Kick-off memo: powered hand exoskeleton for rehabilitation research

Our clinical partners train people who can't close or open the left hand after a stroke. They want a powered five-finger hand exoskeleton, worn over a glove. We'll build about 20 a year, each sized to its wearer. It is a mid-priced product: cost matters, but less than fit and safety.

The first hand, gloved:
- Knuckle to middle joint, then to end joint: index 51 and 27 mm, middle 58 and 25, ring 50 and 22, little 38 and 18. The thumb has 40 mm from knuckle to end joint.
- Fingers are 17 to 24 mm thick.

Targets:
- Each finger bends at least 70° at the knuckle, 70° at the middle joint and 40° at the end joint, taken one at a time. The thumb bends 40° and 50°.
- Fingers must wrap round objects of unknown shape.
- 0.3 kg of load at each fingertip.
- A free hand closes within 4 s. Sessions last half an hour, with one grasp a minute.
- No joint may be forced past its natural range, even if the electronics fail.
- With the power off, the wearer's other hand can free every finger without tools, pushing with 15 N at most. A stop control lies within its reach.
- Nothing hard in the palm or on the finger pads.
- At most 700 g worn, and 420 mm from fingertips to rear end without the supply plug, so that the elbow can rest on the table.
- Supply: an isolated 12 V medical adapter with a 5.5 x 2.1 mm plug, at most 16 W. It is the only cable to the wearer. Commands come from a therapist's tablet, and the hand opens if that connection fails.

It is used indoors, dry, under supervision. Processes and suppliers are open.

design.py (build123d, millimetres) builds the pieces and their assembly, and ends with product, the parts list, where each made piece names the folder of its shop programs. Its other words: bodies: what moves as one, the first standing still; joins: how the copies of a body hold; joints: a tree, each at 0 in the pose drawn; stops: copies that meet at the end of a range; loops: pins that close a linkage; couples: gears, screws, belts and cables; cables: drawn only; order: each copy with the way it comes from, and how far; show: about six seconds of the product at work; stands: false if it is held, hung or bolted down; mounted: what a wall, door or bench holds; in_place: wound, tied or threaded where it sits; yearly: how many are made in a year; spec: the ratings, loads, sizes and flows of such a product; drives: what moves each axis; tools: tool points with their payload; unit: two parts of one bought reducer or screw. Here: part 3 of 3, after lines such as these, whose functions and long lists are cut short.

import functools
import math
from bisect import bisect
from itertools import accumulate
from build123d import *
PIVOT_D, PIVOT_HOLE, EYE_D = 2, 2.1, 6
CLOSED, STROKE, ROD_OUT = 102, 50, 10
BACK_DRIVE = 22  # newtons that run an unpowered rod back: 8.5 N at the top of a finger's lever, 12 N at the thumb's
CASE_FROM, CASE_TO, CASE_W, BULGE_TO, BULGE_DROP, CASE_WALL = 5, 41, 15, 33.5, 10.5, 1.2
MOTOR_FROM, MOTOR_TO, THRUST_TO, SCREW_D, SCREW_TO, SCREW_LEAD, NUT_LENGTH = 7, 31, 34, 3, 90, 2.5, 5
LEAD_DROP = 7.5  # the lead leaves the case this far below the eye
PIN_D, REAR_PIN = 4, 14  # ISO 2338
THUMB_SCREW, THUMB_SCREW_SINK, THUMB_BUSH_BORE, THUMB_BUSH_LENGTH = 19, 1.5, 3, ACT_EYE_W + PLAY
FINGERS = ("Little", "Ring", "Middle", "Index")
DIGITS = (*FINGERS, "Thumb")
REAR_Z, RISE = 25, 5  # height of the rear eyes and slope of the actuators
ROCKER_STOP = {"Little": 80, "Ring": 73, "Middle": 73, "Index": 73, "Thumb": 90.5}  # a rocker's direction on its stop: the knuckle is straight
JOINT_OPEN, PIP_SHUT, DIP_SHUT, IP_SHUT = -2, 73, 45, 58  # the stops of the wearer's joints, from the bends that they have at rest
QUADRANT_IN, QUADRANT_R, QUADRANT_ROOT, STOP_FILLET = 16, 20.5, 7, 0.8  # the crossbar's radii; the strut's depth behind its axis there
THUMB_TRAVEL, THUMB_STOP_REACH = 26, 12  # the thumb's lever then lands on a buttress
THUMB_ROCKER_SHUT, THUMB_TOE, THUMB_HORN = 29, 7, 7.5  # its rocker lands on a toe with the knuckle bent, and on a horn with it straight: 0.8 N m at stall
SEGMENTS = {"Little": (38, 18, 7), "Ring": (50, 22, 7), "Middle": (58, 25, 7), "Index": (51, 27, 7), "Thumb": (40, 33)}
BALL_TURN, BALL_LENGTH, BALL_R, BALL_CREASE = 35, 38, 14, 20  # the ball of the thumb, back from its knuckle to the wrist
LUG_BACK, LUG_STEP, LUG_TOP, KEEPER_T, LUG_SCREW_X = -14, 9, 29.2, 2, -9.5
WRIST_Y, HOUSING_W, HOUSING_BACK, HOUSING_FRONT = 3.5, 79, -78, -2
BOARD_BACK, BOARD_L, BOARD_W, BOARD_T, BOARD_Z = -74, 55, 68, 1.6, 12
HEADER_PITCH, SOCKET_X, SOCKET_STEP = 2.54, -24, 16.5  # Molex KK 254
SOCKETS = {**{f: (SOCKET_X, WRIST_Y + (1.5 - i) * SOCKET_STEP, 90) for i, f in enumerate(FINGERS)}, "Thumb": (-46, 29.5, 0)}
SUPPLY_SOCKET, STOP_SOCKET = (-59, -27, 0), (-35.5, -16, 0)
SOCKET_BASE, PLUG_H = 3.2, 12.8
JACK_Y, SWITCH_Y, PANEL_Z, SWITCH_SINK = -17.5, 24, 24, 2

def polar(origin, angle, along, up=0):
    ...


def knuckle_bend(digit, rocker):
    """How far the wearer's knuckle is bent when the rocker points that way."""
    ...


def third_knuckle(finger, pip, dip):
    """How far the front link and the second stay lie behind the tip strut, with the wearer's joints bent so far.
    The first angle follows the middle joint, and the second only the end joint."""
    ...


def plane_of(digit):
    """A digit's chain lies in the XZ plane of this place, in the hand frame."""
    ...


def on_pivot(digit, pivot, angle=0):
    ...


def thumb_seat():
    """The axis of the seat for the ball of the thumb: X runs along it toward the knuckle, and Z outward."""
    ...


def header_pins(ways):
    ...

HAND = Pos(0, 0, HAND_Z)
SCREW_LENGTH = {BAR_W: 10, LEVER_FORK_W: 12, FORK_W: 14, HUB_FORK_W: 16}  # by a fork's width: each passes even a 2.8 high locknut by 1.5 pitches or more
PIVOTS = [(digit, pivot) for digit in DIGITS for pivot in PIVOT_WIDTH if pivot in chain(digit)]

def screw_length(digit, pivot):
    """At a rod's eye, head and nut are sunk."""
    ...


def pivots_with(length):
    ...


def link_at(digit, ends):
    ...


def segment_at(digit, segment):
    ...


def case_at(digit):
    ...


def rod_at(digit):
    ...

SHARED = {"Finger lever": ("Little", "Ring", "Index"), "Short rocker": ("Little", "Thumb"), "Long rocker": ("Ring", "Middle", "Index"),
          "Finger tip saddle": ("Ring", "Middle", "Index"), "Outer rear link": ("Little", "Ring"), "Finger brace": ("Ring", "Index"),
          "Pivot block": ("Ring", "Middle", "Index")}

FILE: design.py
# ---------------------------------------------------------------- the product

RESIN = {"material": "resin", "finish": "#dde8cf plastic"}
ACTUATOR = f"Actuonix L12-50-100-12-I lead screw linear actuator, 12 V 0.25 A, 100:1, 42 N, back-drives at {BACK_DRIVE} N"
# Between its panels the glove's cloth doesn't stretch, so each finger's sleeve is the band that holds its saddles down.
GLOVE = "sewn glove of low-stretch cloth with elastane knit panels (150% stretch) over the back of each joint, left hand, size XL"
ORDINALS = {3: ("first", "second", "tip"), 2: ("first", "tip")}
CASE_PARTS = {"Motor case": ("black plastic", 7), "Gearmotor": ("brass", 10), "Servo board": ("green plastic", 2), "Thrust bearing": ("steel", 0.5),
              "Actuator tube": ("aluminium", 6), "Position strip": ("black plastic", 0.5), "Guide cap": ("black plastic", 1)}
ROD_PARTS = {"Actuator rod": ("aluminium", 5), "Screw nut": ("white plastic", 1), "Rod tip": ("black plastic", 1)}
ROLES = {"rear link": "DE", "centre link": "EF", "front link": "FK", "rocker": "CG", "first stay": "GH", "brace": "GE", "strut": "FI", "second stay": "KJ", "tip strut": "KL"}


def copy(digit, role):
    """The copy that plays this role in a digit's chain."""
    for name, digits in SHARED.items():
        if f" {name.lower()}".endswith(" " + role) and digit in digits:
            return f"{name}-{digits.index(digit) + 1}"
    return f"{digit} {role}-1"


def one(piece, digit):
    return f"{piece}-{DIGITS.index(digit) + 1}"


def hub_bush(digit):
    return f"Rod bush-{len(DIGITS) + DIGITS.index(digit) + 1}"


def copies(piece, count):
    return [f"{piece}-{k + 1}" for k in range(count)]


def fastener(digit, pivot):
    length = screw_length(digit, pivot)
    return [f"Screw M2x{length}-{pivots_with(length).index((digit, pivot)) + 1}", f"Locknut-{PIVOTS.index((digit, pivot)) + 1}"]


def segments_of(digit):
    return ORDINALS[len(SEGMENTS[digit])]


def roles_of(digit):
    return [role for role in ROLES if digit != "Thumb" or role not in ("front link", "tip strut")]


def point(place, x=0, y=0, z=0):
    return [round(v, 3) for v in (place * Pos(x, y, z)).position]


def way(place, x, y, z):
    return [round(v, 5) for v in ((place * Pos(x, y, z)).position - place.position).normalized()]


def actuator_parts(digit):
    return [one(piece, digit) for piece in (*CASE_PARTS, "Lead screw", *ROD_PARTS)]


def glove_parts(digit):
    return [f"Glove {digit.lower()} {name}-1" for name in segments_of(digit)]


def mechanism(digit):
    """Bodies, joints and loops of one digit. A pivot's screw moves with the outermost fork."""
    name, thumb = digit.lower(), digit == "Thumb"
    of = lambda role: "frame" if role == "frame" else f"{name} {role}"
    pin = lambda pivot: {"at": point(HAND * on_pivot(digit, pivot)), "axis": way(plane_of(digit), 0, 1, 0)}
    hinge = lambda title, on, moves, pivot, **more: {"name": of(title), "type": "hinge", "on": of(on), "moves": of(moves), **pin(pivot), **more}
    bodies = {of("case"): [one(piece, digit) for piece in CASE_PARTS], of("rod"): [one(piece, digit) for piece in ROD_PARTS],
              of("screw"): [one("Lead screw", digit)], of("lever"): [copy(digit, "lever"), one("Rod bush", digit)]}
    bodies |= {of(role): [copy(digit, role)] for role in roles_of(digit)}
    bodies |= {of(segment): [copy(digit, f"{segment} saddle"), glove] for segment, glove in zip(segments_of(digit), glove_parts(digit))}
    second = segments_of(digit)[1]
    holders = {"lever": "A", "rocker": "CG", "rear link": "DE", "centre link": "F", "first": "HI", second: "J"} | ({} if thumb else {"front link": "K", "tip": "L"})
    for role, pivots in holders.items():
        bodies[of(role)] += [part for pivot in pivots for part in fastener(digit, pivot)]
    along = {"at": point(rod_at(digit)), "axis": way(case_at(digit), 1, 0, 0)}
    glove = glove_parts(digit)
    joints = [
        hinge("rear eye", "frame", "case", "R"),
        # Of the 50 mm stroke, the first 10 lie behind the lever's post; a finger closes to the stroke's end, the thumb to its buttress.
        {"name": name, "type": "slide", "on": of("case"), "moves": of("rod"), **along, "range": [0, THUMB_TRAVEL if thumb else STROKE - ROD_OUT]},
        {"name": of("lead screw"), "type": "hinge", "on": of("case"), "moves": of("screw"), **along, "at": point(case_at(digit), MOTOR_TO)},
        hinge("lever pivot", "frame", "lever", "B"), hinge("lever top", "lever", "rear link", "D"),
        hinge("rocker pivot", "frame", "rocker", "C"), hinge("brace foot", "rocker", "brace", "G"), hinge("first stay top", "rocker", "first stay", "G"),
        hinge("first knuckle", "rear link", "centre link", "E"), hinge("strut top", "centre link", "strut", "F"),
        # A finger's stroke gives any one of these ranges in full, or bends of 38, 45 and 25 degrees together.
        hinge("MCP", "frame", "first", "M", flexes=glove[0], range=[knuckle_bend(digit, ROCKER_STOP[digit]), knuckle_bend(digit, THUMB_ROCKER_SHUT) if thumb else 80],
              after={of("IP"): 20} if thumb else {of("PIP"): 0, of("DIP"): 0}),
        hinge("IP" if thumb else "PIP", "first", second, "P", flexes=glove[1], range=[JOINT_OPEN, IP_SHUT if thumb else PIP_SHUT],
              after={of("MCP"): 10} | ({} if thumb else {of("DIP"): 0})),
    ]
    loops = [("rod", "lever", "A"), ("brace", "rear link", "E"), ("first stay", "first", "H"), ("strut", "first", "I"), ("second stay", second, "J")]
    if thumb:
        joints.append(hinge("second knuckle", "centre link", "second stay", "F"))
    else:
        joints += [hinge("second knuckle", "centre link", "front link", "F"), hinge("third knuckle", "front link", "second stay", "K"),
                   hinge("tip strut top", "front link", "tip strut", "K"),
                   hinge("DIP", "second", "tip", "Q", flexes=glove[2], range=[JOINT_OPEN, DIP_SHUT], after={of("MCP"): 10, of("PIP"): 10})]
        loops.append(("tip strut", "tip", "L"))
    return bodies, joints, [{"between": [of(a), of(b)], **pin(pivot)} for a, b, pivot in loops]


def stops(digit):
    """A finger's knuckle needs none for closing: the stroke ends with it bent by 85 degrees at most."""
    name, rocker, stay = digit.lower(), copy(digit, "rocker"), copy(digit, "second stay")
    lug = "Hand plate-1" if digit == "Thumb" else copy(digit, "pivot block")
    ends = [(f"{name} MCP", knuckle_bend(digit, ROCKER_STOP[digit]), rocker, lug)]
    if digit == "Thumb":
        ends += [(name, THUMB_TRAVEL, copy(digit, "lever"), lug), (f"{name} MCP", knuckle_bend(digit, THUMB_ROCKER_SHUT), rocker, lug)]
        ends += [(f"{name} IP", at, stay, copy(digit, "tip saddle")) for at in (JOINT_OPEN, IP_SHUT)]
    else:
        ends += [(f"{name} PIP", at, copy(digit, "tip strut"), copy(digit, "front link")) for at in (JOINT_OPEN, PIP_SHUT)]
        ends += [(f"{name} DIP", at, copy(digit, "tip strut"), stay) for at in (JOINT_OPEN, DIP_SHUT)]
    return [{"joint": joint, "at": at, "between": pair} for joint, at, *pair in ends]


def put(names, place=None, direction=None, travel=20):
    names = [names] if isinstance(names, str) else names
    return {"put": names, "from": way(place, *direction), "travel": travel} if direction else {"put": names}


def pivot_steps(digit, pivots):
    plane = plane_of(digit)
    return [put([fastener(digit, p)[0] for p in pivots], plane, (0, -1, 0), 18), put([fastener(digit, p)[1] for p in pivots], plane, (0, 1, 0), 5)]


def chain_steps(digit):
    """A chain is built on the bench, pivot by pivot: never more than two links are loose before their screw goes in."""
    names, plane, pin = segments_of(digit), plane_of(digit), functools.partial(pivot_steps, digit)
    link = lambda role, direction, ends=None: put(copy(digit, role), link_at(digit, ends or ROLES[role]), direction, 12)
    saddle = lambda k: put(copy(digit, f"{names[k]} saddle"), segment_at(digit, k), (0, 0, -1), 12)
    bush = put(hub_bush(digit), plane, (0, 1, 0), 10)
    inner = [link("first stay", (0, 0, 1)), link("brace", (1, 0, 0)), *pin("G"), saddle(0), *pin("H"), link("strut", (1, 0, 0), "IF"), *pin("I")]
    if digit == "Thumb":
        return [put(copy(digit, "rocker")), *inner, link("centre link", (0, 0, 1)), link("second stay", (1, 0, 0), "FJ"), *pin("F"), link("rear link", (0, 0, 1)), *pin("E"),
                saddle(1), *pin("J"), put(copy(digit, "lever"), link_at(digit, "DE"), (0, 0, -1), 12), *pin("D"), bush]
    return [put(copy(digit, "lever")), bush, put(copy(digit, "pivot block"), plane, (0, 0, -1)), *pin("B"), link("rocker", (1, 0, 0)), *pin("C"), *inner,
            link("centre link", (0, 0, 1)), put(f"@{digit.lower()} stops", link_at(digit, "FK"), (1, 0, 0), 12), *pin("F"), link("rear link", (0, 0, 1)), *pin("DE"),
            saddle(1), *pin("J"), saddle(2), *pin("L")]


def stop_steps(finger):
    """The three links of the third knuckle: the tip strut slides up along the hooks, and the stay into its quadrant."""
    (x, z), travel = polar((0, 0), -third_knuckle(finger, 0, DIP_SHUT)[1], 1), QUADRANT_R + EYE_D
    return {"group": f"{finger.lower()} stops", "steps": [put(copy(finger, "front link")), put(copy(finger, "tip strut"), link_at(finger, "KL"), (x, 0, z), travel),
                                                          put(copy(finger, "second stay"), link_at(finger, "KJ"), (1, 0, 0), travel), *pivot_steps(finger, "K")]}


def drive_steps(digit):
    bushes = [one("Rod bush", digit)] + ["Thumb bush-1"] * (digit == "Thumb")
    return {"group": f"{digit.lower()} drive", "steps": [put(actuator_parts(digit)), put(bushes, plane_of(digit), (0, 1, 0), 10)]}


def finger_steps(finger):
    unit = [*chain_steps(finger), put(f"@{finger.lower()} drive", case_at(finger), (-1, 0, 0)), *pivot_steps(finger, "A"),
            put(one("Rear pin", finger), plane_of(finger), (0, 1, 0))]
    return [drive_steps(finger), stop_steps(finger), {"group": f"{finger.lower()} unit", "steps": unit}, put(f"@{finger.lower()} unit", HAND, (0, 0, 1), 40)]


# Supply rails
#   12 V, 2 A from an isolated medical adapter: Supply jack > supply lead > J6 > fuse F1 (2 A), which D1 blows if the poles are swapped
#   logic rail 12 V, 50 mA: F1 > diode D2 > the controller A1, whose own regulator gives its 5 V
#   motor rail 12 V, 1.25 A with all five stalled: F1 > J7 > stop lead > Stop switch (latching) > J7 > J1 to J5, pin 5; pin 6 is ground
# Each actuator's motor, H-bridge and position strip hang on its own servo board, and its six-wire lead reaches J1 (little) to J5 (thumb):
#   pin 4 takes the servo pulse from D3, D5, D6, D9, D10; pin 3 gives the position to A0 to A4. A6 watches the motor rail behind the stop switch.
# Open and close commands come by radio: the Bluetooth module U1, on the controller's 3.3 V (15 mA) and on D7 and D8, links to the wearer's or therapist's tablet,
#   and the program opens the hand when that link is lost. The USB port only loads the program, off the hand, so the adapter is the only lead in use.
# The hood's own wires (thumb, jack, switch) are long enough to be unplugged with the hood lifted 50 mm.
# The leads come 300 mm long; they are drawn as cut to length and crimped anew
LEAD_D, LEAD_PITCH, WIRE_D = 1, 1.1, 1.4
LEAD_COLOURS = ("green", "blue", "purple", "white", "red", "black")
PLUG_TOP = BOARD_Z + BOARD_T + SOCKET_BASE + PLUG_H
BEND_R = 4.8
LOOP_Z = PLUG_TOP + BEND_R


def lead_wire(digit, core):
    """One of a lead's six wires: side by side out of the case, then fanned out to the plug."""
    x, y, _ = SOCKETS[digit]
    flat, spread = (core - 2.5) * LEAD_PITCH, header_pins(6)[core][0]
    case, frame = case_at(digit), lambda at, to: ["frame", point(HAND, *at), to]
    if digit == "Thumb":
        middle = [["frame", point(case, -5, -flat, -11.5), way(case, -1, 0, -2)], frame((x + flat, WRIST_Y - 30, PLUG_TOP - 3), [0, 1, 1]),
                  frame((x + flat, WRIST_Y - 16, LOOP_Z), [0, 1, 0]), frame((x + 0.85 * spread, y - BEND_R, LOOP_Z), [0, 1, 0])]
        x, flat = x + spread, -flat
    else:
        middle = [["frame", point(HAND * plane_of(digit), LUG_BACK + 4, flat, REAR_Z - LEAD_DROP - 1), way(plane_of(digit), -1, 0, 0)],
                  ["frame", point(HAND * plane_of(digit), x + 8.4, flat, PANEL_Z - 3), [0, 0, 1]], frame((x + 8.4, y + 0.7 * spread, PLUG_TOP), [0, 0, 1]),
                  frame((x + 4.2, y + 0.9 * spread, PLUG_TOP + 4.2), [-1, 0, 0])]
        y += spread
    start = [f"{digit.lower()} case", point(case, CASE_FROM, flat, -LEAD_DROP), way(case, -1, 0, 0)]
    return {"d": LEAD_D, "finish": f"{LEAD_COLOURS[core]} rubber", "through": [start, *middle, frame((x, y, PLUG_TOP), [0, 0, -1])]}


def wire(finish, *through):
    return {"d": WIRE_D, "finish": finish, "through": [["frame", point(HAND, *at), to] for at, to in through]}


def service_loop(x, plug_y):
    """Along the board toward the little finger, up, and back under the roof to a plug."""
    turn = (LOOP_Z - PANEL_Z) / 2
    return [((x, WRIST_Y, PANEL_Z), [0, 1, 0]), ((x, WRIST_Y + turn, PANEL_Z + turn), [0, 0, 1]), ((x, WRIST_Y, LOOP_Z), [0, -1, 0]),
            ((x, plug_y + BEND_R, LOOP_Z), [0, -1, 0]), ((x, plug_y, PLUG_TOP), [0, 0, -1])]


def supply_wire(side, finish):
    x, y, start = SUPPLY_SOCKET[0] + side * HEADER_PITCH / 2, JACK_Y - side * 1.5, HOUSING_BACK + 13
    return wire(finish, ((start, y, PANEL_Z), [1, 0, 0]), ((x, y + x - start, PANEL_Z), [0, 1, 0]), *service_loop(x, SUPPLY_SOCKET[1]))


def stop_wire(side):
    x, y, start = STOP_SOCKET[0] - side * HEADER_PITCH, SWITCH_Y + side * 3.5, HOUSING_BACK + SWITCH_SINK + 17.1
    lane = start + 6 + side
    turn = (x - lane) / 2
    return wire("red rubber", ((start, y, PANEL_Z), [1, 0, 0]), ((lane, y + start - lane, PANEL_Z), [0, -1, 0]), ((lane, WRIST_Y, PANEL_Z), [0, -1, 0]),
                ((lane + turn, WRIST_Y - turn, PANEL_Z), [1, 0, 0]), *service_loop(x, STOP_SOCKET[1]))


def posture(share, curl=(42, 14)):
    """The fingers with their rods out by that share of the travel, and the curl that the hand gives them."""
    moves = {}
    for finger in FINGERS:
        name, bend = finger.lower(), share ** 0.7
        moves |= {name: share * (STROKE - ROD_OUT), f"{name} PIP": round(bend * curl[0]), f"{name} DIP": round(bend * curl[1])}
    return moves


made = [copy(d, role).rpartition("-")[0] for d in DIGITS for role in ("lever", *roles_of(d), *(f"{s} saddle" for s in segments_of(d)))]
made += ["Hand plate", "Wrist base", "Wrist housing", "Pin keeper", "Pivot block", "Little pivot block"]
folder = lambda name: name.lower().replace(" ", "_")
bought = lambda name, finish, grams, **more: {"bought": name, "finish": finish, "grams": grams, **more}
mechanisms = [mechanism(digit) for digit in DIGITS]
sockets, plugs = ([*copies(f"Actuator {half}", 5), f"Supply {half}-1", f"Stop {half}-1"] for half in ("socket", "plug"))

THUMB = plane_of("Thumb")

product = {
    "name": "Five-finger linkage hand exoskeleton",
    "yearly": 20,
    "pieces": {
        **{name: {"folder": folder(name), **RESIN} for name in made},
        "Rod bush": {"folder": "rod_bush", "material": "brass C360", "finish": "brass"},
        "Thumb bush": {"folder": "thumb_bush", "material": "brass C360", "finish": "brass"},
        "Hand liner": {"folder": "hand_liner", "material": "foam", "finish": "dark grey foam"},
        "Wrist liner": {"folder": "wrist_liner", "material": "foam", "finish": "dark grey foam"},
        "Thumb pad": {"folder": "thumb_pad", "material": "foam", "finish": "dark grey foam"},
        **{name: {"folder": folder(name), "material": "fabric", "finish": "black fabric"} for name in ("Wrist strap", "Wrist hook tab", "Palm strap", "Palm hook tab")},
        "Host board": {"folder": "host_board", "material": "FR4", "finish": "green plastic"},
        **{name: bought(ACTUATOR, finish, grams) for name, (finish, grams) in (CASE_PARTS | ROD_PARTS | {"Lead screw": ("steel", 4)}).items()},
        "Glove palm": bought(GLOVE, "black fabric", 14, material="fabric"),
        **{part.rpartition("-")[0]: bought(GLOVE, "black fabric", 0.7, material="fabric") for d in DIGITS for part in glove_parts(d)},
        **{f"Screw M2x{length}": {"bought": f"ISO7045 M2x{length}", "finish": "stainless steel"} for length in sorted(set(SCREW_LENGTH.values()))},
        "Locknut": {"bought": "ISO10511 M2", "finish": "stainless steel"},
        "Rear pin": {"bought": f"ISO2338 {PIN_D}x{REAR_PIN}"},
        "Thumb eye screw": {"bought": f"TAPPING 2.9x{THUMB_SCREW}"},
        "Block screw": {"bought": "TAPPING 2.2x9.5"},
        "Board screw": {"bought": "TAPPING 2.2x6.5"},
        "Keeper screw": {"bought": "TAPPING 2.9x9.5"},
        "Lap screw": {"bought": "TAPPING 2.9x9.5"},
        "Side screw": {"bought": "TAPPING 2.9x9.5"},
        "Controller": bought("Arduino Nano v3 controller module, 7 to 12 V", "blue plastic", 6),
        "Actuator socket": bought("Molex KK 254 header, 6-way, 4 A", "white plastic", 0.8),
        "Actuator plug": bought("Molex KK 254 keyed plug, 6-way, 4 A, crimped on the lead", "white plastic", 2),
        "Supply socket": bought("Molex KK 254 header, 2-way, 4 A", "white plastic", 0.3),
        "Supply plug": bought("Molex KK 254 keyed plug, 2-way, 4 A", "white plastic", 0.5),
        "Stop socket": bought("Molex KK 254 header, 3-way, 4 A", "white plastic", 0.4),
        "Stop plug": bought("Molex KK 254 keyed plug, 3-way, 4 A", "white plastic", 0.7),
        "Supply jack": {"bought": "JACK 5.5x2.1"},
        "Jack nut": {"bought": "ISO4035 M8x1"},
        "Stop switch": {"bought": "SWITCH rocker", "finish": "red plastic"},
    },
    "bodies": {"frame": ["Hand plate-1"], **{name: parts for bodies, _, _ in mechanisms for name, parts in bodies.items()}},
    "joins": [
        ["Hand liner-1", "Hand plate-1", "glue"], ["Wrist liner-1", "Wrist base-1", "glue"], ["Thumb pad-1", "Hand plate-1", "glue"],
        ["Wrist strap-1", "Wrist housing-1", "sew"], ["Palm strap-1", "Hand plate-1", "sew"],  # an end goes round its bar and is sewn to itself
        ["Wrist hook tab-1", "Wrist strap-1", "sew"], ["Palm hook tab-1", "Palm strap-1", "sew"],
        ["Palm strap-1", "Glove palm-1", "tie"],  # the palm isn't bonded: unstrapped, it falls away from the block screws
        ["Stop switch-1", "Wrist housing-1", "snap"],
        *[[part, "Host board-1", "solder"] for part in ("Controller-1", *sockets)],
        *[[one("Position strip", d), one("Actuator tube", d), "glue"] for d in DIGITS],
        *[[plug, socket, "press"] for plug, socket in zip(plugs, sockets)],  # held by sprung contacts and a friction ramp, and pulled off by hand
        *[[copy(d, f"{s} saddle"), glove, "glue"] for d in DIGITS for s, glove in zip(segments_of(d), glove_parts(d))],
    ],
    "joints": [joint for _, joints, _ in mechanisms for joint in joints],
    "stops": [stop for digit in DIGITS for stop in stops(digit)],
    "loops": [loop for _, _, loops in mechanisms for loop in loops],
    "couples": [{"follows": f"{d.lower()} lead screw", "drive": d.lower(), "ratio": -360 / SCREW_LEAD, "between": [one("Lead screw", d), one("Screw nut", d)], "unit": True} for d in DIGITS],
    "drives": [{"joint": d.lower(), "by": [one("Motor case", d), one("Actuator rod", d)], "rated": 31, "peak": 42, "speed": 13} for d in DIGITS],  # 7 mm/s at 31 N; 20% duty
    "tools": [{"on": copy(d, "tip saddle"), "at": point(HAND * on_pivot(d, "T")), "payload_kg": 0.3} for d in DIGITS],
    "cables": [
        *[lead_wire(digit, core) for digit in DIGITS for core in range(6)],
        supply_wire(-1, "red rubber"), supply_wire(1, "black rubber"), stop_wire(-1), stop_wire(1),
    ],
    "order": [
        put("Hand plate-1"),
        *[step for finger in FINGERS for step in finger_steps(finger)],
        put(copies("Block screw", 8), HAND, (0, 0, -1)),
        put("Pin keeper-1", HAND, (0, 0, 1)), put(copies("Keeper screw", 3), HAND, (0, 0, 1)),
        put("Wrist base-1", HAND, (0, 0, -1)), put(copies("Lap screw", 2), HAND, (0, 0, -1)),
        {"group": "board", "steps": [put("Host board-1"), put(["Controller-1", *sockets], HAND, (0, 0, 1))]},
        put("@board", HAND, (0, 0, 1), 30), put(copies("Board screw", 4), HAND, (0, 0, 1)),
        put(plugs, HAND, (0, 0, 1)),  # the hood's three plugs go in last, with the hood held above the board
        drive_steps("Thumb"),
        {"group": "hood", "steps": [
            put("Wrist housing-1"), put("Supply jack-1", HAND, (-1, 0, 0)), put("Jack nut-1", HAND, (1, 0, 0)), put("Stop switch-1", HAND, (-1, 0, 0)),
            put("@thumb drive", case_at("Thumb"), (1, 0, 0), 30), put("Thumb eye screw-1", THUMB, (0, -1, 0), 22)]},
        put("@hood", HAND, (0, 0, 1), 70),
        put(copies("Side screw", 4)[:2], HAND, (0, -1, 0), 12), put(copies("Side screw", 4)[2:], HAND, (0, 1, 0), 12),
        put("Hand liner-1", HAND, (0, 0, -1)), put("Wrist liner-1", HAND, (0, 0, -1)), put("Thumb pad-1", thumb_seat(), (0, 0, -1), BALL_R),
        put(["Glove palm-1", *[part for d in DIGITS for part in glove_parts(d)]], HAND, (0, 0, -1), 70),  # on a hand form
        {"group": "thumb chain", "steps": chain_steps("Thumb")},
        put("@thumb chain", link_at("Thumb", "CG"), (1, 0, 0), 30), *pivot_steps("Thumb", "ABC"),
        {"group": "wrist strap", "steps": [put("Wrist strap-1"), put("Wrist hook tab-1", HAND, (0, 0, -1))]},  # each tail goes through its slot with its hook tab on
        {"put": ["@wrist strap"], "in_place": "threaded"},  # the straps' sewn ends are on hood and plate from the start
        {"group": "palm strap", "steps": [put("Palm strap-1"), put("Palm hook tab-1", HAND, (-1, 0, 0))]},
        {"put": ["@palm strap"], "in_place": "threaded"},
    ],
    "show": [
        {"move": posture(1), "seconds": 3.1},
        {"move": posture(0.4), "seconds": 1.9},
        {"move": posture(0) | {"thumb": THUMB_TRAVEL - 1, "thumb IP": IP_SHUT - 3}, "seconds": 2.2},
        {"move": {"thumb": 0, "thumb IP": 0}, "seconds": 2.2},
    ],
    "stands": False,
    "mounted": ["Wrist liner-1", "Glove palm-1"],  # worn: the forearm and the hand carry it
    "spec": {"grams": 600, "volts": 12, "watts": 16},
}
